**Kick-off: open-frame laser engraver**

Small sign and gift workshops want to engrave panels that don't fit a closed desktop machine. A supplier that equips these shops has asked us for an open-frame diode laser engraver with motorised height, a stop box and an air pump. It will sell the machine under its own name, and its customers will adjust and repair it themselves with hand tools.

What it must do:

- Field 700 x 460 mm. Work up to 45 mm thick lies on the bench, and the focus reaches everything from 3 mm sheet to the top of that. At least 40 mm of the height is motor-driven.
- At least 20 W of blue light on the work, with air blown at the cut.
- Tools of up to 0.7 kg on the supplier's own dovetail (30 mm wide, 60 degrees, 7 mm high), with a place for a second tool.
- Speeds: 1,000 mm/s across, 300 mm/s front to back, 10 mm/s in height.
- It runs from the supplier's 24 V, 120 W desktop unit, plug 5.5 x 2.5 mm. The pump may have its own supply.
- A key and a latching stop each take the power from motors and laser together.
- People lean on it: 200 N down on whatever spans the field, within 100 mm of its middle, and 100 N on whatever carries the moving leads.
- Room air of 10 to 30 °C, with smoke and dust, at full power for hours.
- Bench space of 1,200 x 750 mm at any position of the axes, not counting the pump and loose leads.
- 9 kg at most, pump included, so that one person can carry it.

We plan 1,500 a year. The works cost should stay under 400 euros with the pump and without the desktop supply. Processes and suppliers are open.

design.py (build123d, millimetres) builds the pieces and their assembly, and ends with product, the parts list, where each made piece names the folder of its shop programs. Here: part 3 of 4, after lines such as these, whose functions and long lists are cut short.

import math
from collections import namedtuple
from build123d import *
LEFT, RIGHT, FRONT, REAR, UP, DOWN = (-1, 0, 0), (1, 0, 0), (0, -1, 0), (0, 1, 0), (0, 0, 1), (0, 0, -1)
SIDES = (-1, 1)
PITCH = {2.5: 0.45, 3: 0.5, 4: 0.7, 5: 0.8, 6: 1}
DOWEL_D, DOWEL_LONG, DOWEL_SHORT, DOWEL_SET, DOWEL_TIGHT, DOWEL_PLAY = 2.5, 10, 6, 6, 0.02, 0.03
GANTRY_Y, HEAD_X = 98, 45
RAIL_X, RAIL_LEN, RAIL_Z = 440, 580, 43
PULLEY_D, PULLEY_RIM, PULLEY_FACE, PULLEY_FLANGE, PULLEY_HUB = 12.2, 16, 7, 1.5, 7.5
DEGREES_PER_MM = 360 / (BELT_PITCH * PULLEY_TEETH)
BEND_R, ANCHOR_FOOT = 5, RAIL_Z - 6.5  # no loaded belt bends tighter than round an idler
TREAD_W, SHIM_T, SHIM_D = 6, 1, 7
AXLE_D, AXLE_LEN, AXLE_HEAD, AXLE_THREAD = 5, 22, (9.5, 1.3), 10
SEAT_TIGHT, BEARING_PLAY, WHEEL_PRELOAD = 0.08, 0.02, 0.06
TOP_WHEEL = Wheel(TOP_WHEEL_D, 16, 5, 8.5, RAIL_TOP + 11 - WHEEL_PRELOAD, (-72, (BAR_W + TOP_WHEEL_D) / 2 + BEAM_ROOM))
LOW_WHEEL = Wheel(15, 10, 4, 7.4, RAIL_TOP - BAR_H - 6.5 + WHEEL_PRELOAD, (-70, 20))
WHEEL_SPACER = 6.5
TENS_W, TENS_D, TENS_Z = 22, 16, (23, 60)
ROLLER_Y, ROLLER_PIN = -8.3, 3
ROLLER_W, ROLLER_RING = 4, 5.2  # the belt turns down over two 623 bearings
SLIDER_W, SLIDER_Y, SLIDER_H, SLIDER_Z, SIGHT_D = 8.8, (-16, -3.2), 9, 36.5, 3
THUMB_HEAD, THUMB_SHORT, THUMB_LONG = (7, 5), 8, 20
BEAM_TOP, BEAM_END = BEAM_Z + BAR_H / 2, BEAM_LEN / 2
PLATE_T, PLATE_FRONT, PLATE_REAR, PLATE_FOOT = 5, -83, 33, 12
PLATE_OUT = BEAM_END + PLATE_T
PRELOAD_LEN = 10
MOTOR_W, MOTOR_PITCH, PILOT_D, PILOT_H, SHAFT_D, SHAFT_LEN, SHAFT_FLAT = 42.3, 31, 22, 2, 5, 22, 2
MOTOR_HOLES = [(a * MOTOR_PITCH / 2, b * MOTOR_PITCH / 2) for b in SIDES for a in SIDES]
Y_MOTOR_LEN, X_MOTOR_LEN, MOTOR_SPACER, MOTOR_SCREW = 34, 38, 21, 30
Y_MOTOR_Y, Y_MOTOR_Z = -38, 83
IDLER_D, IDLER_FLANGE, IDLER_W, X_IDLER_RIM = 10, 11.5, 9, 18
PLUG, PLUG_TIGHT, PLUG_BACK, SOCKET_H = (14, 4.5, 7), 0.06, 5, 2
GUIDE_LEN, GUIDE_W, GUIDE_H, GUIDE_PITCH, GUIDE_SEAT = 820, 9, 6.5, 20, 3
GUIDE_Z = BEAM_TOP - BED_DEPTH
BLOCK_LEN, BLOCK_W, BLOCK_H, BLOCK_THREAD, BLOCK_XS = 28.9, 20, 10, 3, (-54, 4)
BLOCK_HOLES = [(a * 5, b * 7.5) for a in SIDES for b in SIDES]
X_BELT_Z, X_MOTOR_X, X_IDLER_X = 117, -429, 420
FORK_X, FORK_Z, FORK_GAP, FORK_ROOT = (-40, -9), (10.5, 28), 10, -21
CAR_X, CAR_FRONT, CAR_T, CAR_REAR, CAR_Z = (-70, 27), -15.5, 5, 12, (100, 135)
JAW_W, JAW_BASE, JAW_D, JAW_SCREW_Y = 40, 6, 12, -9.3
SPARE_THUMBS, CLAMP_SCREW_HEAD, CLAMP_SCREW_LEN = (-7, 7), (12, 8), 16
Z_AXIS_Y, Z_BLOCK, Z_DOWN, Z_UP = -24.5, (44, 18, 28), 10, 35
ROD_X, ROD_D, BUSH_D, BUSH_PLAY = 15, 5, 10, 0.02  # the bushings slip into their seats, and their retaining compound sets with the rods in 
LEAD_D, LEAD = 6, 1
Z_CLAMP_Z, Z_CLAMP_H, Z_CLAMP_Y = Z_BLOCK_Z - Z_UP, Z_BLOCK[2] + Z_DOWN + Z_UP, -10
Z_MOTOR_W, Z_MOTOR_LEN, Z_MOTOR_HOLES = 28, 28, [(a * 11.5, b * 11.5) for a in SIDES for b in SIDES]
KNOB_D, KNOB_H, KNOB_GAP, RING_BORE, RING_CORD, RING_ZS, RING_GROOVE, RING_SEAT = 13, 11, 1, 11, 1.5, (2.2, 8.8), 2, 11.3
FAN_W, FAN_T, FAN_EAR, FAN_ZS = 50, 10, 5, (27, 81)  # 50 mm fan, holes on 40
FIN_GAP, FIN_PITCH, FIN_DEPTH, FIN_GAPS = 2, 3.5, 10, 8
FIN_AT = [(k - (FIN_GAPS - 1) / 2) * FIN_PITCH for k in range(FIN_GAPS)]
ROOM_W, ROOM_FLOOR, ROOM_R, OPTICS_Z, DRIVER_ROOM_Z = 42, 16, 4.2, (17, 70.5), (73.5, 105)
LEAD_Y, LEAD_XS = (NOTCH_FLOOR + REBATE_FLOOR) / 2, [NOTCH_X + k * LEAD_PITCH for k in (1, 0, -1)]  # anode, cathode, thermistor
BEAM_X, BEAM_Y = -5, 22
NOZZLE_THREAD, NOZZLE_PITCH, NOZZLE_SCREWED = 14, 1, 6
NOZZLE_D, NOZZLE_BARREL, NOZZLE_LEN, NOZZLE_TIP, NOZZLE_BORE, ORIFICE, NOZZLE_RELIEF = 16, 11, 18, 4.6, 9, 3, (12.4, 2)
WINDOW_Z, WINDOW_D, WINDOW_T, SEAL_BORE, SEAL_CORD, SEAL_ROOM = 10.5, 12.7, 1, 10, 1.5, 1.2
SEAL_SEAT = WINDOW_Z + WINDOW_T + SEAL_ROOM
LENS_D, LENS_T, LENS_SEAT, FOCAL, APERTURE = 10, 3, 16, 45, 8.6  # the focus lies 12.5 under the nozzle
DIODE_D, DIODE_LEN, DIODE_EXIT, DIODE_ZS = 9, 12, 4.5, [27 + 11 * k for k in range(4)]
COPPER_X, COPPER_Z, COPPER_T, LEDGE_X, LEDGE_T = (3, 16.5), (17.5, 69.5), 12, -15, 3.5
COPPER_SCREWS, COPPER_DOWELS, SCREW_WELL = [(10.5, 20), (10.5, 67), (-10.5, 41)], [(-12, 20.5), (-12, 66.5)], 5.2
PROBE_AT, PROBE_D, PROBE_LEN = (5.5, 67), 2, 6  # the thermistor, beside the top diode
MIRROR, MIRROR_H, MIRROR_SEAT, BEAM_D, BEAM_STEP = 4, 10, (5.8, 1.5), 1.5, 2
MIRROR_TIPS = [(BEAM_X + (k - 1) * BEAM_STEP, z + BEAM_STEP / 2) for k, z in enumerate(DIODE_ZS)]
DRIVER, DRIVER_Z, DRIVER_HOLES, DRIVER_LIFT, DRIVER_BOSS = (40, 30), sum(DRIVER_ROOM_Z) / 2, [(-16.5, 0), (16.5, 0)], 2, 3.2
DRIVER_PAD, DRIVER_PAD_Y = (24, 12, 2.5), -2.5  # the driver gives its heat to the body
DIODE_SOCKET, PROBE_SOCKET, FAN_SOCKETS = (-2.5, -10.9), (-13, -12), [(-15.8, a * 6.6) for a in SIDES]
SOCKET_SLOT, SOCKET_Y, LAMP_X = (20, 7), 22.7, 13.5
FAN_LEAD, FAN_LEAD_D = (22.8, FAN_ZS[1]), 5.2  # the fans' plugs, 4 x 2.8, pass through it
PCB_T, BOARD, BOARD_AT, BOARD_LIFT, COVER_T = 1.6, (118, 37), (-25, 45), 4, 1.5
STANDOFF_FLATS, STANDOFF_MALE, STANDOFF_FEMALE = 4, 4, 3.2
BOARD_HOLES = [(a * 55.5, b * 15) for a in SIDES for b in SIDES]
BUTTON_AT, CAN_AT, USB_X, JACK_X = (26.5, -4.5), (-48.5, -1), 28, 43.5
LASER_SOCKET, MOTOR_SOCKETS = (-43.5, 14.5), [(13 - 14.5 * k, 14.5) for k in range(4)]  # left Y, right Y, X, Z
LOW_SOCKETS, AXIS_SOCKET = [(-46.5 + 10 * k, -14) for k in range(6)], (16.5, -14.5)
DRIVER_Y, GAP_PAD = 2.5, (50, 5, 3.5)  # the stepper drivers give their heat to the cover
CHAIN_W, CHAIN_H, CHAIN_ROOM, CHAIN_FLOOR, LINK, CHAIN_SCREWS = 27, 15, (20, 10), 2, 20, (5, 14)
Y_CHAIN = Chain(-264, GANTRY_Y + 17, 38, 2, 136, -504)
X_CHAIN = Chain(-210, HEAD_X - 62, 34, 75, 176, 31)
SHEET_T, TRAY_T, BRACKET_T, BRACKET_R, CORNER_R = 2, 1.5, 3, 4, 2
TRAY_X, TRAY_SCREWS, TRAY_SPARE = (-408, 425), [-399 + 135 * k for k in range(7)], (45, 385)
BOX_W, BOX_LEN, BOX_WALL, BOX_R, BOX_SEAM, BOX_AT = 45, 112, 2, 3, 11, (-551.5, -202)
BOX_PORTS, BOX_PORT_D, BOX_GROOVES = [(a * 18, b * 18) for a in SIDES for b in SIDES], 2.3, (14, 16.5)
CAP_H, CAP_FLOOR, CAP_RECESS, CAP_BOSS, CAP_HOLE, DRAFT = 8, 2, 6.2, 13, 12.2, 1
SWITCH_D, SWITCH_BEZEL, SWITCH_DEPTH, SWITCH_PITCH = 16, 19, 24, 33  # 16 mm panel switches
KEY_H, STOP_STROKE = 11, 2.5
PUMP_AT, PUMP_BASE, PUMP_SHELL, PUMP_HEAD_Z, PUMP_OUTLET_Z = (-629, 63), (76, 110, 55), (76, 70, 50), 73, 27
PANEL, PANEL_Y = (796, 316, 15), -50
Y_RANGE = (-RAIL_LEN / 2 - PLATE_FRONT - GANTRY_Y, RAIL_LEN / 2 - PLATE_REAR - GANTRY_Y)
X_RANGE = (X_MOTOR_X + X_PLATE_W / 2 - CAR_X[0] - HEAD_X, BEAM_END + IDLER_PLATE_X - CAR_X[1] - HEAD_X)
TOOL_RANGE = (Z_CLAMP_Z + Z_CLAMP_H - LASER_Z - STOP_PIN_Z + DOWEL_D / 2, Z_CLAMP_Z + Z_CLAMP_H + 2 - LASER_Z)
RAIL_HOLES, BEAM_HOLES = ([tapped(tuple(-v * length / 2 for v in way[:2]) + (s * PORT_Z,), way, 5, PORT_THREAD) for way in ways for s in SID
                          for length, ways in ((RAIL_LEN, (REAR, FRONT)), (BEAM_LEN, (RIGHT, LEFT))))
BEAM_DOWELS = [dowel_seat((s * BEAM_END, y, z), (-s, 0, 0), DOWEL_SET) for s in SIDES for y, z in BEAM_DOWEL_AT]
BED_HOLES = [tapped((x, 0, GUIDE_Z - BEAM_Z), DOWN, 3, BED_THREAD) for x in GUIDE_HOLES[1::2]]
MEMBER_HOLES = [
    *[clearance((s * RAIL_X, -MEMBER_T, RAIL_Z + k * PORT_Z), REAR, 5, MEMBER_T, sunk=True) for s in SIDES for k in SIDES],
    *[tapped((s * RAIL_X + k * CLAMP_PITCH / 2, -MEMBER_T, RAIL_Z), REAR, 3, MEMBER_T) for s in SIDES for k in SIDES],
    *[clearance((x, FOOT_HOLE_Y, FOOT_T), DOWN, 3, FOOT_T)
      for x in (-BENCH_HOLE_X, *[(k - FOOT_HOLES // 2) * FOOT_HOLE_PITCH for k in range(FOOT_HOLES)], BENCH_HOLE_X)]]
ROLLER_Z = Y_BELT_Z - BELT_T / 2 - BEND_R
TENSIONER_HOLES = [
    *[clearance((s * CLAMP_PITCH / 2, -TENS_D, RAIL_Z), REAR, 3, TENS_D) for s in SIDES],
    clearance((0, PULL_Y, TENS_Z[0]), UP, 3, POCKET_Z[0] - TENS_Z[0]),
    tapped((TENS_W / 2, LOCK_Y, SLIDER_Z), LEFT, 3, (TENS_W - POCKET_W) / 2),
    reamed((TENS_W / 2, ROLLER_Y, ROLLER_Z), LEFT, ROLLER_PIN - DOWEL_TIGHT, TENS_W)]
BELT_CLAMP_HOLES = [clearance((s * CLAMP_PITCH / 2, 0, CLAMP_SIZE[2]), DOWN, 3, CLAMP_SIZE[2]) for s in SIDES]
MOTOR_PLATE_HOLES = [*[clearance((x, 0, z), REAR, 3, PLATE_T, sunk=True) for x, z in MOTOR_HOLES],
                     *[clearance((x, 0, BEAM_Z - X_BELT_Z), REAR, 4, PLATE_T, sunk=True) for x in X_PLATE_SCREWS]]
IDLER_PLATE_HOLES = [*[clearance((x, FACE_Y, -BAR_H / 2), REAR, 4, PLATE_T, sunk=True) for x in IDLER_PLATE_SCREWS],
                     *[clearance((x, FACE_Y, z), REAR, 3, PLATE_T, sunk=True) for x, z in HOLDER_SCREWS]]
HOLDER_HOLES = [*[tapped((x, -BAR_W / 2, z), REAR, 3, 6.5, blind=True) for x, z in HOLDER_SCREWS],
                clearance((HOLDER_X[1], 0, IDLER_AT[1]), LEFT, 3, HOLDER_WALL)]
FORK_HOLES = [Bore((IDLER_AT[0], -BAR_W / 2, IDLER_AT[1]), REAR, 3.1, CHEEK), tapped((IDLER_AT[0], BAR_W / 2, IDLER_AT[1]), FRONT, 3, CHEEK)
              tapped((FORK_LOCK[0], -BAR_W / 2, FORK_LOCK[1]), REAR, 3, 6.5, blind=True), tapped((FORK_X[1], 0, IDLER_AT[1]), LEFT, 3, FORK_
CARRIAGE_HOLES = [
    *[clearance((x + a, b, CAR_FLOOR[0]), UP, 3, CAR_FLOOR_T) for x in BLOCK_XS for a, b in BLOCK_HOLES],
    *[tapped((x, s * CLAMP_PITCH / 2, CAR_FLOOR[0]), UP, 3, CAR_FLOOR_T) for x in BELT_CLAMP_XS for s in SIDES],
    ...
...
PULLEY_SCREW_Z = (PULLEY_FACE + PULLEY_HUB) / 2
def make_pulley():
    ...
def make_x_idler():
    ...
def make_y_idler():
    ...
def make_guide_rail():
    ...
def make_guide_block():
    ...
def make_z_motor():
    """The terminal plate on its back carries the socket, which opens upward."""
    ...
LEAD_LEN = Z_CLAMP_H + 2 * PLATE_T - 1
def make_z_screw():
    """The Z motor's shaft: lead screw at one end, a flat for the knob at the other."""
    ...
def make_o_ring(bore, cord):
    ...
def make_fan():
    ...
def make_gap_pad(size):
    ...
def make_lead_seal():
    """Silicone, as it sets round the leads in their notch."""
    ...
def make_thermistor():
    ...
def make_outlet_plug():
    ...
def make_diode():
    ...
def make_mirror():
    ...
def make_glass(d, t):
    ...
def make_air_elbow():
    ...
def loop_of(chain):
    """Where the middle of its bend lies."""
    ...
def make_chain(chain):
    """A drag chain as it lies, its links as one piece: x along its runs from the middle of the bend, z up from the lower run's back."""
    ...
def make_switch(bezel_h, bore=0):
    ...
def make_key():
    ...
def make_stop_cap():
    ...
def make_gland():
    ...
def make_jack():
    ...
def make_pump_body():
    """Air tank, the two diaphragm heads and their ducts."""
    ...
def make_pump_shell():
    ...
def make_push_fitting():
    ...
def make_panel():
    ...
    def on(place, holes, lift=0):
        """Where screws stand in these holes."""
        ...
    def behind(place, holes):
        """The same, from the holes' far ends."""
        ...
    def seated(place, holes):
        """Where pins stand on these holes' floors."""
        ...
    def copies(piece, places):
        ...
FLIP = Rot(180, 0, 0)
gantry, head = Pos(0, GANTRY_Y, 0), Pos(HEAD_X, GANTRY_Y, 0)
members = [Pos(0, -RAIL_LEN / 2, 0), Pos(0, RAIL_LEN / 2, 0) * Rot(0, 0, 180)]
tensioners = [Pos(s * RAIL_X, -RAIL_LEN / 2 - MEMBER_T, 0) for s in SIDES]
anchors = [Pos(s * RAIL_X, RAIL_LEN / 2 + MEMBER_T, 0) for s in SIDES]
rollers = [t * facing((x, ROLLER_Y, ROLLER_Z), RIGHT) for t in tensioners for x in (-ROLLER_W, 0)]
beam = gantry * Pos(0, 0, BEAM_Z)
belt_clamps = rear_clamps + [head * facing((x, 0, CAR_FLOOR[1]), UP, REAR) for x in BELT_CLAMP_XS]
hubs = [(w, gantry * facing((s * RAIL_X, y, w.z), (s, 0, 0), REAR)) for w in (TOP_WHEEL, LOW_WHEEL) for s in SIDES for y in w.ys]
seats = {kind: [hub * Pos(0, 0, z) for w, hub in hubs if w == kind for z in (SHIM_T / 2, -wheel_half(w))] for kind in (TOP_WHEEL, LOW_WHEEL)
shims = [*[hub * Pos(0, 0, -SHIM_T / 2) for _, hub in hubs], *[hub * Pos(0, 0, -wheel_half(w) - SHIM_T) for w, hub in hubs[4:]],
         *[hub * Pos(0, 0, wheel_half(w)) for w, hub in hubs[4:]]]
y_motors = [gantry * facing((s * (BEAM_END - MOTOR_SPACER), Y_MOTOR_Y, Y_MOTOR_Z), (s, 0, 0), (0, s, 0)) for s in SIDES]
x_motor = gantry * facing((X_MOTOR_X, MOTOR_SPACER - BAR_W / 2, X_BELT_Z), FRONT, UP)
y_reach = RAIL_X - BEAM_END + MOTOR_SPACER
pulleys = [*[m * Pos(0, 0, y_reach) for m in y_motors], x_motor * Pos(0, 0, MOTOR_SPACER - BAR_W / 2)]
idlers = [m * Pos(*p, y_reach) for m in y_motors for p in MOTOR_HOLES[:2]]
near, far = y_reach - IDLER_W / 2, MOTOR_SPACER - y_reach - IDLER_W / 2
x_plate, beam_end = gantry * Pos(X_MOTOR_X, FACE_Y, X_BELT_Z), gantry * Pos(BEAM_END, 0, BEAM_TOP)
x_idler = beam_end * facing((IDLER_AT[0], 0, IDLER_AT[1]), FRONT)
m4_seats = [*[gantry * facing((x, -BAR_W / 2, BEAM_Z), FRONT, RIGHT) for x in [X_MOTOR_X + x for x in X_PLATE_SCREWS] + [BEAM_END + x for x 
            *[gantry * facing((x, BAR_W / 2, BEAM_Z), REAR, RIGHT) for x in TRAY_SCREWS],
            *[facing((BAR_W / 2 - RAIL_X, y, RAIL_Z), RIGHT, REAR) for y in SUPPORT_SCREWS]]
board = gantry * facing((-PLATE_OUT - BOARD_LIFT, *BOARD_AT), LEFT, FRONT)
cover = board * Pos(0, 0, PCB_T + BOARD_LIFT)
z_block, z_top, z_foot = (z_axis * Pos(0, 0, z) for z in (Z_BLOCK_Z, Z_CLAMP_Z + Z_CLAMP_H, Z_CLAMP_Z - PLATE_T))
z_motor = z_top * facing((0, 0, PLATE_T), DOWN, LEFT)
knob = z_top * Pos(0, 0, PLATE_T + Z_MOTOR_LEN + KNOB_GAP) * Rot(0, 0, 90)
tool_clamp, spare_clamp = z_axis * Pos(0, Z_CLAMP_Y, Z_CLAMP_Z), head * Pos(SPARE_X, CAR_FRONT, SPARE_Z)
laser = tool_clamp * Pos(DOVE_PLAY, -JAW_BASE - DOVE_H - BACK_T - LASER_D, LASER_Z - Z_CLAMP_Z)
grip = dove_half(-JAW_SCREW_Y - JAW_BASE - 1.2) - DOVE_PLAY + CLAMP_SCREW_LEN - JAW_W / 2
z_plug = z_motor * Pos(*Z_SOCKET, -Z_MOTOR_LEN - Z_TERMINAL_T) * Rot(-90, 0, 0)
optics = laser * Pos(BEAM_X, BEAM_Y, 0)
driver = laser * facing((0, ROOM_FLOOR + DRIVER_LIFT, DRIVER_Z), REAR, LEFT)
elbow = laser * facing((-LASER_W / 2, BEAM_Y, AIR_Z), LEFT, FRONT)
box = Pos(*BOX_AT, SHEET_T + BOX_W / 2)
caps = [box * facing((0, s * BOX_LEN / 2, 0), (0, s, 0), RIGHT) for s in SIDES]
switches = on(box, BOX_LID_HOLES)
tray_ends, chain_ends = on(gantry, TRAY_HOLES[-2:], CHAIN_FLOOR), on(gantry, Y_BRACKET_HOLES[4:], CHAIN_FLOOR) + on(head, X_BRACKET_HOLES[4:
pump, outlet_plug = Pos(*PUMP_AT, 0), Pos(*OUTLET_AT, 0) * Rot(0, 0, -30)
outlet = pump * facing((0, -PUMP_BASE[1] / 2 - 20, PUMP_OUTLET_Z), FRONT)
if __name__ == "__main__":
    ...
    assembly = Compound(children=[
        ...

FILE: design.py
        *copies(make_screw("ISO10642", 5, 12), [p for m in members for p in on(m, MEMBER_HOLES[:4])]),  # Frame screw
        *copies(make_tensioner(), tensioners),  # Tensioner
        *copies(make_pin(ROLLER_PIN, 20), [t * facing((-10, ROLLER_Y, ROLLER_Z), RIGHT) for t in tensioners]),  # Belt pin
        *copies(make_tube(2 * BEND_R, ROLLER_RING + BEARING_PLAY, ROLLER_W), rollers),  # Roller outer ring
        *copies(make_tube(ROLLER_RING, ROLLER_PIN, ROLLER_W), rollers),  # Roller inner ring
        *copies(make_slider(), [t * Pos(0, 0, SLIDER_Z) for t in tensioners]),  # Slider
        *copies(make_belt_jaw(), [t * Pos(0, 0, SLIDER_Z) for t in tensioners]),  # Belt jaw
        *copies(make_screw("ISO7380", 3, 20), [*[p for t in tensioners for p in on(t, TENSIONER_HOLES[:2])], *on(beam_end, FORK_HOLES[:1])]),  # Screw M3x20
        *copies(make_screw("ISO4026", 3, 5), [p * facing(Vector(way) * (r + 5) + (0, 0, PULLEY_SCREW_Z), way)
                                              for p in pulleys for way, r in ((REAR, SHAFT_FLAT), (RIGHT, SHAFT_D / 2))]),  # Set screw
        *copies(make_thumbscrew(THUMB_LONG), [*[on(t, TENSIONER_HOLES)[2] for t in tensioners], on(beam_end, HOLDER_HOLES, near)[2]]),  # Tension screw
        *copies(make_thumbscrew(THUMB_SHORT), [on(t, TENSIONER_HOLES, THUMB_SHORT - (TENS_W - SLIDER_W) / 2)[3] for t in tensioners]),  # Thumbscrew
        *copies(make_thumbscrew(CLAMP_SCREW_LEN, CLAMP_SCREW_HEAD, 2.5), on(tool_clamp, TOOL_CLAMP_HOLES[:2], grip) + on(spare_clamp, SPARE_CLAMP_HOLES[4:6])),  # Clamp screw
        *copies(make_y_belt(), [Pos(s * RAIL_X, 0, 0) for s in SIDES]),  # Y belt
        *copies(make_y_loop(), [gantry * Pos(s * RAIL_X, 0, 0) for s in SIDES]),  # Y belt loop
        *copies(make_belt_anchor(), anchors),  # Belt anchor
        *copies(make_belt_clamp(), belt_clamps),  # Belt clamp
        *copies(make_screw("ISO7380", 3, 14), [p for c in belt_clamps[:2] for p in on(c, BELT_CLAMP_HOLES)]),  # Anchor screw
        *copies(make_screw("ISO7380", 3, 8), [p for c in belt_clamps[2:] for p in on(c, BELT_CLAMP_HOLES)]),  # Belt clamp screw
        beam * make_beam(),  # Beam-1
        *copies(make_pin(DOWEL_D, DOWEL_LONG), seated(beam, BEAM_DOWELS) + seated(z_block, Z_BLOCK_DOWELS)),  # Dowel
        *copies(make_side_plate(), [gantry * Pos(x, 0, 0) for x in (-PLATE_OUT, BEAM_END)]),  # Side plate
        *copies(make_screw("ISO7380", 5, 16), on(beam, BEAM_HOLES, PLATE_T)),  # Beam screw
        *copies(make_top_wheel(), [hub for _, hub in hubs[:4]]),  # Top wheel
        *copies(make_low_wheel(), [hub for _, hub in hubs[4:]]),  # Low wheel
        *copies(make_tube(TOP_WHEEL.seat, TOP_WHEEL.ring + BEARING_PLAY, TOP_WHEEL.bearing_w), seats[TOP_WHEEL]),  # Top outer ring
        *copies(make_tube(TOP_WHEEL.ring, AXLE_D, TOP_WHEEL.bearing_w), seats[TOP_WHEEL]),  # Top inner ring
        *copies(make_tube(LOW_WHEEL.seat, LOW_WHEEL.ring + BEARING_PLAY, LOW_WHEEL.bearing_w), seats[LOW_WHEEL]),  # Low outer ring
        *copies(make_tube(LOW_WHEEL.ring, AXLE_D, LOW_WHEEL.bearing_w), seats[LOW_WHEEL]),  # Low inner ring
        *copies(make_tube(SHIM_D, AXLE_D + 0.1, SHIM_T), shims),  # Shim
        *copies(make_tube(8, AXLE_D + 0.1, WHEEL_SPACER), [hub * Pos(0, 0, BEAM_END - RAIL_X - WHEEL_SPACER) for _, hub in hubs]),  # Wheel spacer
        *copies(make_axle(), [hub * Pos(0, 0, PLATE_OUT - RAIL_X) for _, hub in hubs]),  # Axle
        *copies(make_screw("ISO7380", 4, 8), [p * FLIP for p in seats[TOP_WHEEL][1::2] + shims[8:12]]),  # Axle screw
        *copies(make_screw("ISO4762", 2.5, PRELOAD_LEN), [gantry * facing((s * (BEAM_END + PLATE_T / 2), y, LOW_WHEEL.z - AXLE_D / 2 - PRELOAD_LEN), DOWN)
                                                        for s in SIDES for y in LOW_WHEEL.ys]),  # Preload screw
        *copies(make_motor(Y_MOTOR_LEN), y_motors),  # Y motor
        *copies(make_motor_shaft(Y_MOTOR_LEN), y_motors),  # Y motor shaft
        x_motor * make_motor(X_MOTOR_LEN),  # X motor-1
        x_motor * make_motor_shaft(X_MOTOR_LEN),  # X motor shaft-1
        *copies(make_plug(), [*[m * Pos(0, MOTOR_W / 2 - 1, PLUG_BACK - length) for m, length in zip((*y_motors, x_motor), (Y_MOTOR_LEN, Y_MOTOR_LEN, X_MOTOR_LEN))],
                               z_plug]),  # Motor plug
        *copies(make_pulley(), pulleys),  # Pulley
        *copies(make_tube(6, 3.2, MOTOR_SPACER), [*[m * Pos(*p) for m in y_motors for p in MOTOR_HOLES[2:]], *[x_motor * Pos(*p) for p in MOTOR_HOLES]]),  # Motor spacer
        *copies(make_tube(5, 3.2, near), [*[p * Pos(0, 0, -y_reach) for p in idlers], on(beam_end, HOLDER_HOLES)[2]]),  # Short idler spacer
        *copies(make_tube(5, 3.2, far), [p * Pos(0, 0, IDLER_W / 2) for p in idlers]),  # Long idler spacer
        *copies(make_y_idler(), idlers),  # Y idler
        *copies(make_tube(5.2, 3.02, IDLER_W), [p * Pos(0, 0, -IDLER_W / 2) for p in idlers]),  # Y idler core
        *copies(make_screw("ISO7380", 3, MOTOR_SCREW), [m * Pos(*p, MOTOR_SPACER + PLATE_T) for m in y_motors for p in MOTOR_HOLES]),  # Y motor screw
        x_plate * make_motor_plate(),  # Motor plate-1
        *copies(make_screw("ISO10642", 3, MOTOR_SCREW), on(x_plate, MOTOR_PLATE_HOLES[:4])),  # X motor screw
        beam_end * make_idler_plate(),  # Idler plate-1
        beam_end * make_fork_guide(),  # Fork guide-1
        beam_end * make_idler_fork(),  # Idler fork-1
        x_idler * make_x_idler(),  # X idler-1
        x_idler * Pos(0, 0, -FORK_GAP / 2) * make_tube(5.2, 3.02, FORK_GAP),  # X idler core-1
        *copies(make_screw("ISO10642", 3, 10), [*on(beam_end, IDLER_PLATE_HOLES[2:]), *on(spare_clamp, SPARE_CLAMP_HOLES[:4])]),  # Sunk screw M3x10
        *copies(make_screw("ISO7380", 3, 10), [on(beam_end, FORK_HOLES, PLATE_T)[2], *on(z_block, Z_BLOCK_BORES[4:], CAR_T),
                                               *on(laser, LASER_HOLES[:8], FAN_EAR)]),  # Screw M3x10
        *copies(make_slot_nut(4), m4_seats),  # Slot nut M4
        *copies(make_screw("ISO10642", 4, 10), [p * Pos(0, 0, PLATE_T) for p in m4_seats[:4]]),  # Sunk screw M4x10
        *copies(make_screw("ISO7380", 4, 6), [p * Pos(0, 0, t) for p, t in zip(m4_seats[4:], [TRAY_T] * len(TRAY_SCREWS) + [SHEET_T] * 2)]),  # Screw M4x6
        gantry * Pos(0, 0, GUIDE_Z) * make_guide_rail(),  # Guide rail-1
        *copies(make_screw("ISO4762", 3, 8), on(beam, BED_HOLES, GUIDE_SEAT)),  # Rail screw
        gantry * Pos((X_MOTOR_X + X_IDLER_X) / 2, 0, X_BELT_Z) * make_x_belt(),  # X belt-1
        gantry * make_chain_tray(),  # Chain tray-1
        gantry * make_y_bracket(),  # Y chain bracket-1
        board * make_main_board(),  # Main board-1
        cover * make_board_cover(),  # Board cover-1
        cover * Pos((MOTOR_SOCKETS[0][0] + MOTOR_SOCKETS[-1][0]) / 2, DRIVER_Y, 0) * make_gap_pad(GAP_PAD),  # Thermal pad-1
        *copies(make_standoff(), [p * Pos(x, y, -BOARD_LIFT) for p in (board, cover) for x, y in BOARD_HOLES]),  # Board spacer
        *copies(make_screw("ISO7380", 2.5, 4), [cover * Pos(x, y, COVER_T) for x, y in BOARD_HOLES]),  # Board screw
        *copies(make_guide_block(), [head * Pos(x, 0, GUIDE_Z) for x in BLOCK_XS]),  # Guide block
        head * make_carriage(),  # Carriage-1
        *copies(make_screw("ISO7380", 3, 6), behind(head, CARRIAGE_HOLES[:8])),  # Screw M3x6
        head * make_x_bracket(),  # X chain bracket-1
        *copies(make_screw("ISO7380", 2.5, 8), behind(head, X_BRACKET_HOLES[:2])),  # Bracket screw
        spare_clamp * make_spare_clamp(),  # Spare clamp-1
        z_block * make_z_block(),  # Z block-1
        *copies(make_tube(BUSH_D, ROD_D + 0.04, Z_BLOCK[2]), [z_block * Pos(s * ROD_X, 0, 0) for s in SIDES]),  # Ball bushing
        z_block * Pos(0, 0, Z_BLOCK[2]) * make_z_nut(),  # Z nut-1
        z_top * make_z_top_plate(),  # Z top plate-1
        z_foot * make_z_foot_plate(),  # Z foot plate-1
        *copies(make_pin(ROD_D, Z_CLAMP_H + 2 * PLATE_T), [z_foot * Pos(s * ROD_X, 0, 0) for s in SIDES]),  # Z rod
        tool_clamp * make_tool_clamp(),  # Tool clamp-1
        *copies(make_screw("ISO4762", 3, 10), on(tool_clamp, TOOL_CLAMP_HOLES[2:], PLATE_T)),  # Z plate screw
        z_motor * make_z_motor(),  # Z motor-1
        z_motor * make_z_screw(),  # Z screw-1
        *copies(make_screw("ISO10642", 2.5, 8), [*on(z_top, Z_TOP_HOLES[4:]), *on(laser, BACK_HOLES)]),  # Sunk screw M2.5x8
        knob * make_z_knob(),  # Z knob-1
        *copies(make_o_ring(RING_BORE, RING_CORD), [knob * Pos(0, 0, z) for z in RING_ZS]),  # Knob ring
        knob * facing((SHAFT_FLAT + 4, 0, KNOB_H / 2), RIGHT) * make_screw("ISO4026", 3, 4),  # Knob screw-1
        laser * make_laser_body(),  # Laser body-1
        laser * make_laser_back(),  # Laser back-1
        *copies(make_pin(DOWEL_D, DOWEL_SHORT), seated(laser, LASER_DOWELS + BACK_PINS)),  # Laser pin
        laser * make_diode_holder(),  # Diode holder-1
        *copies(make_diode(), [laser * facing((COPPER_X[1] - DIODE_LEN, BEAM_Y, z), RIGHT, UP) for z in DIODE_ZS]),  # Laser diode
        laser * facing((PROBE_AT[0], ROOM_FLOOR + COPPER_T, PROBE_AT[1]), REAR) * make_thermistor(),  # Thermistor-1
        *copies(make_screw("ISO4762", 2.5, 10), [laser * facing((x, FIN_DEPTH, z), FRONT) for x, z in COPPER_SCREWS]),  # Holder screw
        *copies(make_mirror(), [laser * Pos(x, ROOM_FLOOR + LEDGE_T - MIRROR_SEAT[1], z) for x, z in MIRROR_TIPS]),  # Edge mirror
        laser * make_lead_seal(),  # Lead seal-1
        laser * make_optics_cover(),  # Optics cover-1
        optics * Pos(0, 0, LENS_SEAT - LENS_T) * make_glass(LENS_D, LENS_T),  # Focusing lens-1
        optics * Pos(0, 0, SEAL_SEAT - SEAL_ROOM / 2) * make_o_ring(SEAL_BORE, SEAL_CORD),  # Window seal-1
        optics * Pos(0, 0, WINDOW_Z) * make_glass(WINDOW_D, WINDOW_T),  # Window-1
        optics * make_nozzle(),  # Nozzle-1
        elbow * make_air_elbow(),  # Air elbow-1
        laser * make_shield(),  # Shield-1
        *copies(make_screw("ISO7380", 2.5, 6), on(laser, SHIELD_HOLES)),  # Shield screw
        driver * Pos(0, DRIVER_PAD_Y, DRIVER_PAD[2] - DRIVER_LIFT) * make_gap_pad(DRIVER_PAD),  # Driver pad-1
        driver * make_driver_board(),  # Driver board-1
        *copies(make_screw("ISO7380", 2.5, 6), [driver * Pos(x, y, PCB_T) for x, y in DRIVER_HOLES]),  # Driver screw
        *copies(make_fan(), [laser * facing((0, 0, z), FRONT, RIGHT) for z in FAN_ZS]),  # Fan
        make_box_support(),  # Box support-1
        *copies(make_stud(), [Pos(at) for at in STUDS]),  # Stud
        box * make_box_base(),  # Box base-1
        box * make_box_lid(),  # Box lid-1
        *copies(make_lock_nut(), behind(box, BOX_BASE_HOLES)),  # Box nut
        *copies(make_box_cap(), caps),  # Box cap
        *copies(make_screw("TAPPING", 2.9, 9.5), [c * Pos(x, y, CAP_FLOOR) for c in caps for x, y in BOX_PORTS]),  # Cap screw
        caps[0] * Pos(0, 0, CAP_H) * make_gland(),  # Gland-1
        caps[0] * Pos(0, 0, CAP_H - BOX_WALL - 4) * make_nut(12, 15, 4),  # Gland nut-1
        caps[1] * Pos(0, 0, CAP_H) * make_jack(),  # Supply jack-1
        caps[1] * Pos(0, 0, CAP_H - BOX_WALL - 2) * make_nut(12, 14, 2),  # Jack nut-1
        switches[0] * make_switch(2),  # Start button-1
        switches[1] * make_switch(4, 10),  # Stop switch-1
        switches[1] * Pos(0, 0, 4) * make_stop_cap(),  # Stop cap-1
        switches[2] * make_switch(KEY_H, 10),  # Key switch-1
        box * Pos(0, SWITCH_PITCH, BOX_W / 2 + KEY_H) * Rot(0, 0, -55) * make_key(),  # Key-1
        *copies(make_nut(SWITCH_D, 19, 2.5), [p * Pos(0, 0, -BOX_WALL - 2.5) for p in switches]),  # Switch nut
        Pos(Y_CHAIN.across, loop_of(Y_CHAIN), Y_CHAIN.floor) * Rot(0, 0, 90) * make_chain(Y_CHAIN),  # Y chain-1
        Pos(loop_of(X_CHAIN), GANTRY_Y + X_CHAIN.across, X_CHAIN.floor) * make_chain(X_CHAIN),  # X chain-1
        *copies(make_screw("ISO7380", 3, 8), behind(gantry, Y_BRACKET_HOLES[:2]) + tray_ends),  # Screw M3x8
        *copies(make_screw("ISO7380", 3, 12), chain_ends),  # Chain screw
        *copies(make_lock_nut(), [*behind(gantry, TRAY_HOLES[-2:] + Y_BRACKET_HOLES[4:]), *behind(head, X_BRACKET_HOLES[4:]),
                                   *[Pos(at) * Pos(0, 0, SHEET_T + CHAIN_FLOOR) for at in STUDS[:2]]]),  # Chain nut
        outlet_plug * make_outlet_plug(),  # Outlet plug-1
        pump * make_pump_body(),  # Pump body-1
        pump * Pos(0, 0, PUMP_BASE[2]) * make_pump_shell(),  # Pump shell-1
        outlet * make_push_fitting(),  # Pump fitting-1
        outlet * Pos(0, 0, 7) * make_tube(10.5, 6.1, 4),  # Fitting collar-1

        Pos(0, PANEL_Y, 0) * make_panel(),  # Sample panel-1
    ])

    def n(piece, *numbers):
        return [f"{piece}-{k}" for k in numbers or (1,)]

    def run(piece, last, first=1):
        return n(piece, *range(first, last + 1))

    def put(names, way=None, travel=40):
        return {"put": names, "from": way, "travel": travel} if way else {"put": names}

    def group(name, *steps):
        return {"group": name, "steps": list(steps)}

    def point(place, *local):
        return [round(v, 2) for v in (place * Pos(*local)).position] if local else [round(v, 2) for v in place.position]

    def thread(male, d, start, end, pitch=None):
        return {"male": male, "d": d, "pitch": pitch or PITCH[d], "from": start, "to": end}

    def made(folder, material, finish, **more):
        return {"folder": folder, "material": material, "finish": finish, **more}

    def bought(name, material=None, finish=None, **more):
        return {"bought": name, **({"material": material, "finish": finish or material} if material else {}), **more}

    def wheel_group(k):
        """k counts the wheels: four above the rails, then four below."""
        kind, j, out = ("Top", "Low")[k > 4], (k - 1) % 4 + 1, (SIDES[(k - 1) % 4 // 2], 0, 0)
        inward = [-v for v in out]
        bearing = lambda i: n(f"{kind} outer ring", i) + n(f"{kind} inner ring", i)
        return group(f"wheel {k}", put(n(f"{kind} wheel", j)), put(bearing(2 * j - 1), out, 15), put(n("Shim", k), inward, 15), put(bearing(2 * j), inward, 15))

    def side_steps(k):
        out, inward, two = (SIDES[k - 1], 0, 0), (-SIDES[k - 1], 0, 0), (2 * k - 1, 2 * k)
        wheels = (*two, *[w + 4 for w in two])
        return [*[wheel_group(w) for w in wheels],
                group(f"y drive {k}", put(n("Y motor", k) + n("Y motor shaft", k)), put(n("Motor plug", k), UP), put(n("Pulley", k), out), put(n("Set screw", two[0]), UP),
                      put(n("Set screw", two[1]), (0, out[0], 0))),
                group(f"side {k}", put(n("Side plate", k)), put(run("Y motor screw", 4 * k, 4 * k - 3), out), put(n("Motor spacer", *two) + n("Long idler spacer", *two), inward),
                      put(n("Y idler", *two) + n("Y idler core", *two), inward), put(n("Short idler spacer", *two), inward), put([f"@y drive {k}"], inward),
                      put(n("Axle", *wheels), out), put(n("Wheel spacer", *wheels), inward), put(n("Shim", *[w + 12 for w in two]), inward), *[put([f"@wheel {w}"], inward) for w in wheels],
                      put(n("Shim", *[w + 8 for w in two]), inward), put(n("Axle screw", *wheels), inward), put(n("Preload screw", *two), DOWN)),
                put([f"@side {k}"], out), put(n("Beam screw", *two), out)]

    def tensioner_steps(k):
        return [group(f"slider {k}", put(n("Slider", k)), put(n("Belt jaw", k), DOWN)),
                group(f"tensioner {k}", put(n("Tensioner", k)), *[put(n("Roller outer ring", j) + n("Roller inner ring", j), FRONT) for j in (2 * k - 1, 2 * k)], put(n("Belt pin", k), RIGHT),
                      put([f"@slider {k}"], FRONT), put(n("Tension screw", k), DOWN), put(n("Thumbscrew", k), RIGHT)),
                put([f"@tensioner {k}"], FRONT), put(n("Screw M3x20", 2 * k - 1, 2 * k), FRONT)]

    def cable(d, finish, *parts):
        """Each part: a body, then its points with the way the cable runs there."""
        return {"d": d, "finish": finish, "through": [[body, list(p), list(way)] for body, *points in parts for p, way in points]}

    def through_chain(chain, lane):
        """Points in the lower run and half the bend, and those from there to the moving end."""
        r, z = (chain.top - chain.floor - CHAIN_H) / 2, (chain.top + chain.floor) / 2
        bend = [(loop_of(chain) + r * math.sin(a), z - r * math.cos(a), math.cos(a), math.sin(a)) for a in (k * math.pi / 4 for k in range(5))]
        flat = [(chain.fixed, z - r, 1, 0), *bend, (chain.moving, z + r, -1, 0)]
        points = [((lane, s, h), (0, ds, dh)) if chain == Y_CHAIN else ((s, lane, h), (ds, 0, dh)) for s, h, ds, dh in flat]
        return points[:4], points[4:]

    def socket(x, y):
        return point(board, x, y, PCB_T + 1)

    def box_lead(d, finish, start, across, lane, bight, *end):
        """From a terminal in the stop box, through gland and Y chain, to the main board."""
        x, z = BOX_AT[0] + across, SHEET_T + BOX_W / 2
        low, high = through_chain(Y_CHAIN, lane)
        return cable(d, finish, ("frame", *start, ((x, -254, z), FRONT), ((x, -289, z), FRONT), ((x + 7, bight + 1, 10), (1, -0.3, -1)),
                                 ((lane - 16, bight, 4), RIGHT), *low), ("gantry", *high, *end))

    def to_tray(start, y, z):
        """From a socket of the main board, behind the side plate and under the X motor."""
        return (start, LEFT), ((-480, start[1] + 4, 72), UP), ((-473, y - 9, z), REAR), ((-460, y, z), RIGHT), ((-420, y, z), RIGHT)

    def to_laser(d, start, y, z, lane, x):
        """From a socket of the main board, through the X chain, to its poles of the driver's socket."""
        low, high = through_chain(X_CHAIN, lane)
        return cable(d, "red plastic", ("gantry", *to_tray(socket(*start), y, z), ((-330, lane, 78), RIGHT), *low), ("carriage", *high, ((-37, lane - 17, 170), FRONT)),
                     ("laser", ((8 + x, 62 + x, 186), (1, -0.8, 0.3)), ((36 + x, 42, 192), (1, -0.4, 0)), (point(laser, x, SOCKET_Y, DRIVER_ROOM_Z[1] - 2), DOWN)))

    def to_optics(d, finish, start, x, *end):
        """From a socket of the driver, through the potted notch."""
        return cable(d, finish, ("laser", (point(driver, *start, PCB_T + 1), REAR), *[(point(laser, x, LEAD_Y, z), DOWN) for z in (DRIVER_ROOM_Z[0], OPTICS_Z[1])],
                                 *[(point(laser, *p), way) for p, way in end]))

    def fan_lead(colour, s, k):
        """From a fan's hub along the gaps between the fins, through the lead hole, to that fan's socket."""
        x, y, z, (hole_x, hole_z) = FIN_AT[-1], 3 + 0.6 * k, FAN_LEAD[1] + s * FIN_PITCH / 2, FAN_LEAD
        way = [((x + 0.6 * k, 0, z), REAR)] if s > 0 else [((x, 0, FAN_ZS[0] + FIN_PITCH / 2 + 0.6 * k), REAR), ((x, y, FAN_ZS[0] + 6), UP), ((x, y, z - 3), UP)]
        way += [((x + 4, y, z), RIGHT), *[((hole_x - 0.6 * k, v, hole_z + 0.7 * s), REAR) for v in (FIN_DEPTH, 26)], ((ROOM_W / 2 - 1.5, 29.5 - 0.6 * k, hole_z + 0.7 * s), LEFT)]
        at = FAN_SOCKETS[s > 0]
        return cable(1, f"{colour} plastic", ("laser", *[(point(laser, *p), w) for p, w in way], (point(driver, at[0] + 0.5 * k, at[1], PCB_T + 1), FRONT)))

    def terminal(k, s):
        return BOX_AT[0], BOX_AT[1] + k * SWITCH_PITCH + 4 * s, SHEET_T + BOX_W - SWITCH_DEPTH - 5

    jack_y, dc_in = BOX_AT[1] + BOX_LEN / 2 + CAP_H - 19, point(board, JACK_X, BOARD[1] / 2, PCB_T + 5)
    plug_ends = [(s * (BEAM_END - MOTOR_SPACER - Y_MOTOR_LEN + PLUG_BACK), GANTRY_Y + Y_MOTOR_Y, Y_MOTOR_Z + MOTOR_W / 2 + 6) for s in SIDES]
    air_y, air_x, z_lead_x = (through_chain(*v) for v in ((Y_CHAIN, -497.5), (X_CHAIN, 135.5), (X_CHAIN, 122)))
    pins_x = COPPER_X[1] + 3

    GREEN, BLACK, SILVER = "#1f7a3c anodised aluminium", "#202022 anodised aluminium", "anodised aluminium"
    PROFILE, PLATE, SHEET = "aluminium 6063-T6", "aluminium 6061-T6", "aluminium 5052-H32"
    Y_STEPPER, X_STEPPER = "stepper motor NEMA 17 x 34, 1.8 deg, 1.3 A, 0.28 Nm", "stepper motor NEMA 17 x 38, 1.8 deg, 1.5 A, 0.4 Nm"
    Z_STEPPER = "linear stepper motor NEMA 11 x 28, 1.8 deg, 0.6 A, 0.06 Nm, with threaded shaft M6 on preloaded bearings for 100 N of thrust"
    PUMP = "diaphragm air pump 16 W, 30 l/min"
    Y_BELT, KEY, STOP = "GT2 timing belt 6 mm, open, 760 long", "key switch 16 mm, 24 V 10 A", "stop button 16 mm, latching, normally closed, 24 V 10 A"
    motor_threads = [thread(False, 3, [x, y, 0], [x, y, -5]) for x, y in MOTOR_HOLES]
    switch_thread = [thread(True, SWITCH_D, [0, 0, 0], [0, 0, -10], 1)]
    WHEELS = [f"{kind} wheel {k}" for kind in ("top", "low") for k in range(1, 5)]
    Y_ROTORS, Y_IDLERS = ("left y rotor", "right y rotor"), [f"y idler {k}" for k in range(1, 5)]

    product = {
        "name": "Open-frame diode laser engraver, 700 x 460 mm",
        "yearly": 1500,
        "pieces": {
            "Y rail": made("y_rail", PROFILE, GREEN), "Beam": made("beam", PROFILE, GREEN), "Cross member": made("cross_member", PROFILE, GREEN),
            "Tensioner": made("tensioner", PLATE, SILVER), "Slider": made("slider", PLATE, SILVER), "Belt clamp": made("belt_clamp", PROFILE, SILVER),
            "Belt anchor": made("belt_anchor", PROFILE, SILVER), "Belt jaw": made("belt_jaw", PROFILE, SILVER),
            "Side plate": made("side_plate", PLATE, GREEN), "Motor plate": made("motor_plate", PLATE, GREEN), "Idler plate": made("idler_plate", PLATE, GREEN),
            "Fork guide": made("fork_guide", PLATE, GREEN), "Idler fork": made("idler_fork", PLATE, GREEN), "Carriage": made("carriage", PROFILE, GREEN),
            "Top wheel": made("top_wheel", "acetal (POM)", "black plastic"), "Low wheel": made("low_wheel", "acetal (POM)", "black plastic"),
            "Chain tray": made("chain_tray", SHEET, SILVER), "X chain bracket": made("x_bracket", SHEET, SILVER), "Y chain bracket": made("y_bracket", SHEET, SILVER),
            "Main board": made("main_board", "FR4", "black plastic"), "Board cover": made("board_cover", SHEET, GREEN),
            "Spare clamp": made("spare_clamp", PROFILE, BLACK), "Tool clamp": made("tool_clamp", PROFILE, BLACK), "Z block": made("z_block", PLATE, BLACK),
            "Z top plate": made("z_top_plate", PLATE, BLACK), "Z foot plate": made("z_foot_plate", PLATE, BLACK), "Z knob": made("z_knob", PLATE, BLACK),
            "Z nut": made("z_nut", "brass C360", "brass"),
            "Laser body": made("laser_body", PLATE, SILVER, threads=[thread(False, NOZZLE_THREAD, [BEAM_X, BEAM_Y, 0], [BEAM_X, BEAM_Y, NOZZLE_SCREWED + 1.5], NOZZLE_PITCH)]),
            "Nozzle": made("nozzle", PLATE, SILVER, threads=[thread(True, NOZZLE_THREAD, [0, 0, NOZZLE_SCREWED], [0, 0, NOZZLE_RELIEF[1]], NOZZLE_PITCH)]),
            "Laser back": made("laser_back", PROFILE, SILVER), "Shield": made("shield", PROFILE, BLACK), "Diode holder": made("diode_holder", "copper", "copper"),
            "Optics cover": made("optics_cover", SHEET, SILVER), "Driver board": made("driver_board", "FR4", "black plastic"),
            "Box support": made("box_support", SHEET, SILVER), "Box base": made("box_base", PROFILE, SILVER), "Box lid": made("box_lid", PROFILE, SILVER),
            "Box cap": made("box_cap", "ABS", "#a4a7ad plastic"),
            "Frame screw": bought("ISO10642 M5x12"), "Beam screw": bought("ISO7380 M5x16"), "Axle screw": bought("ISO7380 M4x8"),
            "Axle": bought("sleeve nut M4, 5 x 22, flat head with hexagon socket", "steel", "nickel", threads=[thread(False, 4, [0, 0, -AXLE_LEN], [0, 0, AXLE_THREAD - AXLE_LEN])]),
            "Screw M3x20": bought("ISO7380 M3x20"), "Screw M3x10": bought("ISO7380 M3x10"), "Screw M3x6": bought("ISO7380 M3x6"), "Screw M4x6": bought("ISO7380 M4x6"),
            "Belt clamp screw": bought("ISO7380 M3x8"), "Screw M3x8": bought("ISO7380 M3x8"), "Y motor screw": bought("ISO7380 M3x30"), "X motor screw": bought("ISO10642 M3x30"),
            "Sunk screw M3x10": bought("ISO10642 M3x10"), "Sunk screw M4x10": bought("ISO10642 M4x10"), "Sunk screw M2.5x8": bought("ISO10642 M2.5x8"),
            "Preload screw": bought("ISO4762 M2.5x10"), "Z plate screw": bought("ISO4762 M3x10"), "Rail screw": bought("ISO4762 M3x8"), "Holder screw": bought("ISO4762 M2.5x10"),
            "Board screw": bought("ISO7380 M2.5x4"), "Driver screw": bought("ISO7380 M2.5x6"), "Shield screw": bought("ISO7380 M2.5x6"), "Bracket screw": bought("ISO7380 M2.5x8"), "Cap screw": bought("TAPPING 2.9x9.5"),
            "Set screw": bought("ISO4026 M3x5"), "Anchor screw": bought("ISO7380 M3x14"), "Knob screw": bought("ISO4026 M3x4"), "Belt pin": bought("ISO2338 3x20"),
            "Chain screw": bought("ISO7380 M3x12"), "Stud": bought("STUD M3x10"), "Chain nut": bought("ISO10511 M3"), "Box nut": bought("ISO10511 M3"),
            "Dowel": bought("ISO2338 2.5x10"), "Laser pin": bought("ISO2338 2.5x6"), "Roller outer ring": bought("BEARING 623"), "Roller inner ring": bought("BEARING 623"),
            "Tension screw": bought("knurled thumbscrew M3 x 20", "stainless steel", threads=[thread(True, 3, [0, 0, 0], [0, 0, -THUMB_LONG])]),
            "Thumbscrew": bought("knurled thumbscrew M3 x 8", "stainless steel", threads=[thread(True, 3, [0, 0, 0], [0, 0, -THUMB_SHORT])]),
            "Clamp screw": bought("knurled thumbscrew M3 x 16, head 12 with hexagon socket", "stainless steel", threads=[thread(True, 3, [0, 0, 0], [0, 0, -CLAMP_SCREW_LEN])]),
            "Slot nut M4": bought("slot nut M4 with sprung ball, for a 6 mm slot", "steel", "zinc steel", threads=[thread(False, 4, [0, 0, -0.3], [0, 0, -4.6])]),
            "Top outer ring": bought("BEARING 625"), "Top inner ring": bought("BEARING 625"),
            "Low outer ring": bought("ball bearing MR105ZZ 5 x 10 x 4", "steel"), "Low inner ring": bought("ball bearing MR105ZZ 5 x 10 x 4", "steel"),
            "Shim": bought("shim ring 5 x 7 x 1", "steel"), "Wheel spacer": bought("spacer 5.1 x 8 x 6.5", "aluminium"), "Motor spacer": bought("spacer 3.2 x 6 x 21", "aluminium"),
            "Short idler spacer": bought("spacer 3.2 x 5 x 4.5", "aluminium"), "Long idler spacer": bought("spacer 3.2 x 5 x 7.5", "aluminium"),
            "Board spacer": bought("hexagon standoff M2.5 x 4, male and female", "brass", threads=[
                thread(True, 2.5, [0, 0, 0], [0, 0, -STANDOFF_MALE]), thread(False, 2.5, [0, 0, BOARD_LIFT], [0, 0, BOARD_LIFT - STANDOFF_FEMALE])]),
            "Y motor": bought(Y_STEPPER, "steel", "black paint", grams=212, threads=motor_threads), "Y motor shaft": bought(Y_STEPPER, "steel"),
            "X motor": bought(X_STEPPER, "steel", "black paint", grams=262, threads=motor_threads), "X motor shaft": bought(X_STEPPER, "steel"),
            "Z motor": bought(Z_STEPPER, "steel", "black paint", grams=90, threads=[thread(False, 2.5, [x, y, 0], [x, y, -4]) for x, y in Z_MOTOR_HOLES]),
            "Z screw": bought(Z_STEPPER, "stainless steel", threads=[thread(True, LEAD_D, [0, 0, LEAD_LEN], [0, 0, PILOT_H])]),
            "Thermal pad": bought("self-adhesive thermal gap pad 50 x 5 x 3.5", "silicone", "grey rubber"),
            "Driver pad": bought("self-adhesive thermal gap pad 24 x 12 x 2.5, 3 W/mK", "silicone", "grey rubber"),
            "Outlet plug": bought("keyed plug JST XH, 2 poles", "PA6", "white plastic"),
            "Motor plug": bought("keyed plug JST PH, 6 poles", "PA6", "white plastic"),
            "Pulley": bought("GT2 pulley, 20 teeth, bore 5", "aluminium",
                             threads=[thread(False, 3, *[[x * d / 2, y * d / 2, PULLEY_SCREW_Z] for d in (PULLEY_RIM, SHAFT_D)]) for x, y, _ in (REAR, RIGHT)]),
            **{name: bought("flanged ball bearing idler, pair of F623ZZ with a 1 mm shim between", "steel") for name in ("Y idler", "Y idler core")},
            **{name: bought("GT2 idler, 20 teeth, 18 x 8.5, on ball bearings, bore 3, with two shims", "aluminium") for name in ("X idler", "X idler core")},
            "Y belt": bought(Y_BELT, "rubber", "black rubber"), "Y belt loop": bought(Y_BELT, "rubber", "black rubber"),
            "X belt": bought("GT2 timing belt 6 mm, open, 1738 long", "rubber", "black rubber"),
            "Guide rail": bought("profile rail MGN9 x 820", "stainless steel"),
            "Guide block": bought("ball block MGN9C", "stainless steel", grams=16, threads=[thread(False, 3, [x, y, BLOCK_H], [x, y, BLOCK_H - BLOCK_THREAD]) for x, y in BLOCK_HOLES]),
            "Ball bushing": bought("linear ball bushing, double length, 5 x 10 x 28", "steel", grams=8), "Z rod": bought("hardened and ground shaft 5 x 83", "steel"),
            "Knob ring": bought("ORING 11x1.5") | {"finish": "#e2601c rubber"},
            "Laser diode": bought("laser diode 450 nm, 6 W, 3.5 A, 9 mm, with fast-axis lens and collimator for a round beam of 1.5 mm", "brass"),
            "Thermistor": bought("NTC thermistor 10k, epoxy bead 2 x 6, with leads and plug JST SH, 3 poles", "epoxy", "black plastic"),
            "Window seal": bought("ORING 10x1.5"), "Lead seal": bought("potting silicone, neutral cure, low outgassing", "silicone", "white rubber"),
            "Edge mirror": bought("right-angle mirror prism 4 x 4 x 10", "glass", "clear"), "Focusing lens": bought(f"lens {LENS_D} mm, f {FOCAL}, coated for 450 nm", "glass", "clear"),
            "Window": bought("protective window 12.7 x 1", "glass", "clear"), "Fan": bought("fan 5010, 24 V 2.4 W, with plug JST SH", "PBT", "black plastic", grams=18),
            "Air elbow": bought("push-in swivel elbow M5 for 6 mm tube", "PBT", "black plastic", threads=[thread(True, 5, [0, 0, 0], [0, 0, -4])]),
            "Gland": bought("GLAND M12") | {"finish": "white plastic"},
            "Gland nut": bought("gland lock nut M12 x 1.5", "PA6", "white plastic", threads=[thread(False, 12, [0, 0, 0], [0, 0, 4], 1.5)]),
            "Supply jack": bought("panel DC socket 5.5 x 2.5, 24 V 10 A", "brass", "nickel", grams=8, threads=[thread(True, 12, [0, 0, 0], [0, 0, -14], 1)]),
            "Jack nut": bought("panel nut M12 x 1", "brass", "nickel", threads=[thread(False, 12, [0, 0, 0], [0, 0, 2], 1)]),
            "Switch nut": bought("panel nut M16 x 1", "brass", "nickel", threads=[thread(False, SWITCH_D, [0, 0, 0], [0, 0, 2.5], 1)]),
            "Start button": bought("push button 16 mm, momentary", "aluminium", "#e3c43a paint", threads=switch_thread),
            "Stop switch": bought(STOP, "brass", "chrome", grams=16, threads=switch_thread), "Stop cap": bought(STOP, "aluminium", "#d01c22 paint"),
            "Key switch": bought(KEY, "zinc", "chrome", grams=24, threads=switch_thread), "Key": bought(KEY, "ABS", "black plastic"),
            **{name: bought(f"drag chain 10 x 20, R 18, {chain.links} links", "PA6", "black plastic") for name, chain in (("Y chain", Y_CHAIN), ("X chain", X_CHAIN))},
            "Pump body": bought(PUMP, "ABS", "#38383a plastic", grams=450, threads=[thread(False, 8, [0, -75, PUMP_OUTLET_Z], [0, -63, PUMP_OUTLET_Z], 1)]),
            "Pump shell": bought(PUMP, "aluminium", grams=650),
            "Pump fitting": bought("push-in fitting M8 x 1 for 6 mm tube", "brass", threads=[thread(True, 8, [0, 0, 0], [0, 0, -6], 1)]),
            "Fitting collar": bought("push-in fitting M8 x 1 for 6 mm tube", "acetal", "#1c38c8 plastic"),
            "Sample panel": bought("pierced plywood panel 796 x 316 x 15", "plywood", "maple", prop=True),
        },
        "bodies": {
            "frame": [],
            "gantry": [*n("Beam"), *run("Side plate", 2), *run("Beam screw", 4), *run("Top inner ring", 8), *run("Low inner ring", 8), *run("Shim", 16), *run("Wheel spacer", 8),
                       *run("Axle", 8), *run("Axle screw", 8), *run("Preload screw", 4), *run("Y motor", 2), *n("X motor"), *run("Motor plug", 3), *run("Motor spacer", 8),
                       *run("Short idler spacer", 5), *run("Long idler spacer", 4), *run("Y idler core", 4), *run("Y motor screw", 8), *run("Y belt loop", 2),
                       *n("Motor plate"), *run("X motor screw", 4), *n("Idler plate"), *n("Fork guide"), *n("Idler fork"), *n("X idler core"), *n("Screw M3x20", 5),
                       *n("Tension screw", 3), *run("Sunk screw M3x10", 2), *n("Screw M3x10"), *run("Slot nut M4", 11), *run("Sunk screw M4x10", 4), *run("Screw M4x6", 7),
                       *n("Guide rail"), *run("Dowel", 4), *run("Rail screw", 20), *n("X belt"), *n("Chain tray"), *n("Y chain bracket"), *run("Screw M3x8", 4),
                       *n("Main board"), *n("Board cover"), *n("Thermal pad"), *run("Board spacer", 8), *run("Board screw", 4), *n("X chain"), *run("Chain screw", 2), *run("Chain nut", 4)],
            "carriage": [*n("Carriage"), *run("Guide block", 2), *run("Screw M3x6", 8), *run("Bracket screw", 2), *n("Belt clamp", 3, 4), *run("Belt clamp screw", 4), *n("Dowel", 5, 6),
                         *n("X chain bracket"), *n("Spare clamp"), *run("Sunk screw M3x10", 6, 3), *n("Clamp screw", 3, 4), *n("Z block"), *run("Ball bushing", 2), *n("Z nut"),
                         *run("Screw M3x10", 5, 2), *n("Chain screw", 3, 4), *n("Chain nut", 5, 6)],
            "head": [*n("Z top plate"), *n("Z foot plate"), *run("Z rod", 2), *n("Tool clamp"), *run("Z plate screw", 4), *n("Z motor"), *n("Motor plug", 4),
                     *run("Sunk screw M2.5x8", 4), *run("Clamp screw", 2)],
            "laser": [*n("Laser body"), *n("Laser back"), *run("Sunk screw M2.5x8", 8, 5), *n("Diode holder"), *run("Laser diode", 4), *run("Holder screw", 3), *run("Laser pin", 4),
                      *run("Edge mirror", 4), *n("Thermistor"), *n("Lead seal"), *n("Optics cover"), *n("Focusing lens"), *n("Window seal"), *n("Window"), *n("Nozzle"), *n("Air elbow"),
                      *n("Driver board"), *n("Driver pad"), *run("Driver screw", 2), *run("Fan", 2), *run("Screw M3x10", 13, 6), *n("Shield"), *run("Shield screw", 2)],
            **{f"{kind.lower()} wheel {k}": n(f"{kind} wheel", k) + n(f"{kind} outer ring", 2 * k - 1, 2 * k) for kind in ("Top", "Low") for k in range(1, 5)},
            **{name: n("Y motor shaft", k) + n("Pulley", k) + n("Set screw", 2 * k - 1, 2 * k) for k, name in enumerate(Y_ROTORS, 1)},
            **{name: n("Y idler", k) for k, name in enumerate(Y_IDLERS, 1)},
            "x rotor": n("X motor shaft") + n("Pulley", 3) + n("Set screw", 5, 6), "x idler": n("X idler"),
            "z rotor": n("Z screw") + n("Z knob") + run("Knob ring", 2) + n("Knob screw"), "stop": n("Stop cap"), "key": n("Key"),
        },
        # The motor plugs are keyed, and latch in their sockets; set screws, preload screws and the screws of all that travels get medium thread lock
        "joins": [
            *[[f"{kind} outer ring-{k}", f"{kind} wheel-{(k + 1) // 2}", "press"] for kind in ("Top", "Low") for k in range(1, 9)],
            *[[f"Motor plug-{k}", motor, "press"] for k, motor in enumerate(run("Y motor", 2) + n("X motor") + n("Z motor"), 1)],
            *[[f"{pin}-{k}", seat.format(k), "press"] for k in (1, 2) for pin, seat in (("Belt pin", "Tensioner-{}"), ("Z rod", "Z top plate-1"))],
            *[[dowel, seat, "press"] for dowel, seat in zip(run("Dowel", 6) + run("Laser pin", 4), 4 * n("Beam") + 2 * n("Z block") + 2 * n("Laser body") + 2 * n("Laser back"))],
            ["Z nut-1", "Z block-1", "press"], *[[bushing, "Z block-1", "glue"] for bushing in run("Ball bushing", 2)], *[[stud, "Box support-1", "press"] for stud in run("Stud", 4)],
            *[[diode, "Diode holder-1", "press"] for diode in run("Laser diode", 4)], *[[part, "Diode holder-1", "glue"] for part in run("Edge mirror", 4) + n("Thermistor")],
            *[[part, "Laser body-1", "glue"] for part in n("Focusing lens") + n("Lead seal") + n("Optics cover") + n("Driver pad")], ["Lead seal-1", "Optics cover-1", "glue"],
            ["Thermal pad-1", "Board cover-1", "glue"],
        ],
        "joints": [
            {"name": "y", "type": "slide", "on": "frame", "moves": "gantry", "at": [0, GANTRY_Y, RAIL_Z], "axis": REAR, "range": Y_RANGE},
            {"name": "x", "type": "slide", "on": "gantry", "moves": "carriage", "at": [HEAD_X, GANTRY_Y, GUIDE_Z + GUIDE_H / 2], "axis": RIGHT, "range": X_RANGE},
            {"name": "z", "type": "slide", "on": "carriage", "moves": "head", "at": point(z_block), "axis": UP, "range": [-Z_DOWN, Z_UP]},
            {"name": "tool height", "type": "slide", "on": "head", "moves": "laser", "at": point(tool_clamp, 0, -JAW_BASE, Z_CLAMP_H / 2), "axis": UP, "range": TOOL_RANGE,
             "comes_out": True, "holds_by": ["Clamp screw-1", "Laser back-1"]},
            *[{"name": name, "type": "hinge", "on": "gantry", "moves": name, "at": point(place), "axis": RIGHT}
              for name, place in zip([*WHEELS, *Y_ROTORS, *Y_IDLERS], [*[hub for _, hub in hubs], *pulleys[:2], *idlers])],
            *[{"name": name, "type": "hinge", "on": "gantry", "moves": name, "at": point(place), "axis": FRONT} for name, place in (("x rotor", pulleys[2]), ("x idler", x_idler))],
            {"name": "z rotor", "type": "hinge", "on": "head", "moves": "z rotor", "at": point(z_motor), "axis": UP},
            {"name": "stop", "type": "slide", "on": "frame", "moves": "stop", "at": point(switches[1]), "axis": DOWN, "range": [0, STOP_STROKE], "holds_by": ["Stop cap-1", "Stop switch-1"]},
            {"name": "key", "type": "hinge", "on": "frame", "moves": "key", "at": point(switches[2]), "axis": UP, "range": [0, 90], "holds_by": ["Key-1", "Key switch-1"]},
        ],
        "stops": [
            {"joint": "y", "at": Y_RANGE[0], "between": ["Side plate-1", "Cross member-1"]}, {"joint": "y", "at": Y_RANGE[1], "between": ["Side plate-1", "Cross member-2"]},
            {"joint": "x", "at": X_RANGE[0], "between": ["Carriage-1", "Motor plate-1"]}, {"joint": "x", "at": X_RANGE[1], "between": ["Carriage-1", "Idler plate-1"]},
            {"joint": "z", "at": -Z_DOWN, "between": ["Z top plate-1", "Z block-1"]}, {"joint": "z", "at": Z_UP, "between": ["Z foot plate-1", "Z block-1"]},
            {"joint": "tool height", "at": TOOL_RANGE[0], "between": ["Laser pin-3", "Tool clamp-1"]},
        ],
        "couples": [
            *[{"follows": name, "drive": "y", "ratio": DEGREES_PER_MM, "between": [f"Pulley-{k}", f"Y belt-{k}"], "belt": f"Y belt loop-{k}"} for k, name in enumerate(Y_ROTORS, 1)],
            *[{"follows": name, "drive": "y", "between": [f"{('Top', 'Low')[k // 4]} wheel-{k % 4 + 1}", f"Y rail-{k % 4 // 2 + 1}"], "friction": True} for k, name in enumerate(WHEELS)],
            {"follows": "x rotor", "drive": "x", "ratio": DEGREES_PER_MM, "between": ["Pulley-3", "Belt clamp-3"], "belt": "X belt-1"},
            {"follows": "x idler", "drive": "x rotor", "between": ["X idler-1", "Pulley-3"], "belt": "X belt-1"},
            {"follows": "z rotor", "drive": "z", "ratio": 360 / LEAD, "between": ["Z screw-1", "Z nut-1"]},
        ],
        "slings": [["Y chain-1", "frame", "gantry"], ["X chain-1", "gantry", "carriage"]],
        # Forces: holding torque over the pulley's pitch radius of 6.37, or through the screw at 25%; rated is what is left at speed.
        # The controller accelerates at 2 m/s2 at most, so the frame stays put on its bare foot; for more, screws go through its four bench holes
        "drives": [
            {"joint": "y", "by": ["Y motor-1", "Y motor shaft-1"], "rated": 55, "peak": 88, "speed": 300},  # both Y motors together, in step
            {"joint": "x", "by": ["X motor-1", "X motor shaft-1"], "rated": 25, "peak": 63, "speed": 1000},
            {"joint": "z", "by": ["Z motor-1", "Z screw-1"], "rated": 55, "peak": 94, "speed": 10},
        ],
        "tools": [{"on": "Nozzle-1", "at": point(laser, BEAM_X, BEAM_Y, -NOZZLE_LEN), "payload_kg": 0.7}],  # the heaviest tool, counted on top of the laser drawn
        # 24 V, 5 A from the desktop supply: supply jack, key switch, stop button, red lead, main board J1; the black lead returns.
        #   The stop button so cuts all drivers and the laser. 3.3 V, 0.5 A for the logic comes from the main board's converter U6.
        # Left Y motor 1.3 A: driver U2, J3.  Right Y motor 1.3 A: U3, J4, along the tray.  X motor 1.5 A: U4, J5.  Z motor 0.6 A: U5, J6, through the X chain.
        # Laser 24 V 2.7 A behind the 3.5 A fuse, on two contacts a pole: J7 with PWM and temperature, and J8, through the X chain to the driver board's J1.
        #   There J2 feeds the four diodes in series (3.3 A), J3 and J4 a fan each (0.1 A); J5 takes the thermistor, by which the controller cuts the beam at 60 C.
        # Air outputs, fourth axis and the logic's converter lie behind the 1.5 A fuse. The supply limits at 6 A, which the leads of 1 mm2 ahead of the fuses bear.
        # Start button: input J12, yellow lead, against the supply's minus. Air: pump, both chains, elbow, nozzle; the pump has its own supply.
        # The thickest is the 6 x 4 air tube; laser and motor leads are flat, of four cores; plugs at the boards, ties at the chains' ends and the pump's cord are left off
        "cables": [
            cable(2, "red plastic", ("frame", ((BOX_AT[0] + 3, jack_y, 24.5), FRONT), (terminal(1, 1), UP))),
            cable(2, "red plastic", ("frame", (terminal(1, -1), DOWN), ((BOX_AT[0], BOX_AT[1] + 16.5, 9), FRONT), (terminal(0, 1), UP))),
            box_lead(2.4, "red plastic", [(terminal(0, -1), DOWN), ((BOX_AT[0] + 2, -228, 10), FRONT)], 2.2, -507.3, -308, ((-495, 70, 122), (0.3, -1, -0.3)), ((dc_in[0] - 1.3, *dc_in[1:]), DOWN)),
            box_lead(2.4, "black plastic", [((BOX_AT[0] - 3, jack_y, 24.5), FRONT), ((BOX_AT[0] - 12, -180, 14), FRONT), ((BOX_AT[0] - 12, -232, 14), FRONT)], -2.2, -510.1, -304,
                     ((-498, 70, 120), (0.3, -1, -0.3)), ((dc_in[0] + 1.3, *dc_in[1:]), DOWN)),
            box_lead(2, "yellow plastic", [(terminal(-1, -1), FRONT)], 0, -512.7, -297, ((-503, 92, 100), DOWN), ((-486, 82, 36), (1, 0, -1)), (socket(*LOW_SOCKETS[4]), RIGHT)),
            cable(1.6, "black plastic", ("frame", (terminal(-1, 1), DOWN), ((BOX_AT[0] + 11, -218, 11), REAR), ((BOX_AT[0] + 12, -175, 12), REAR), ((BOX_AT[0] - 3, jack_y, 23.5), UP))),
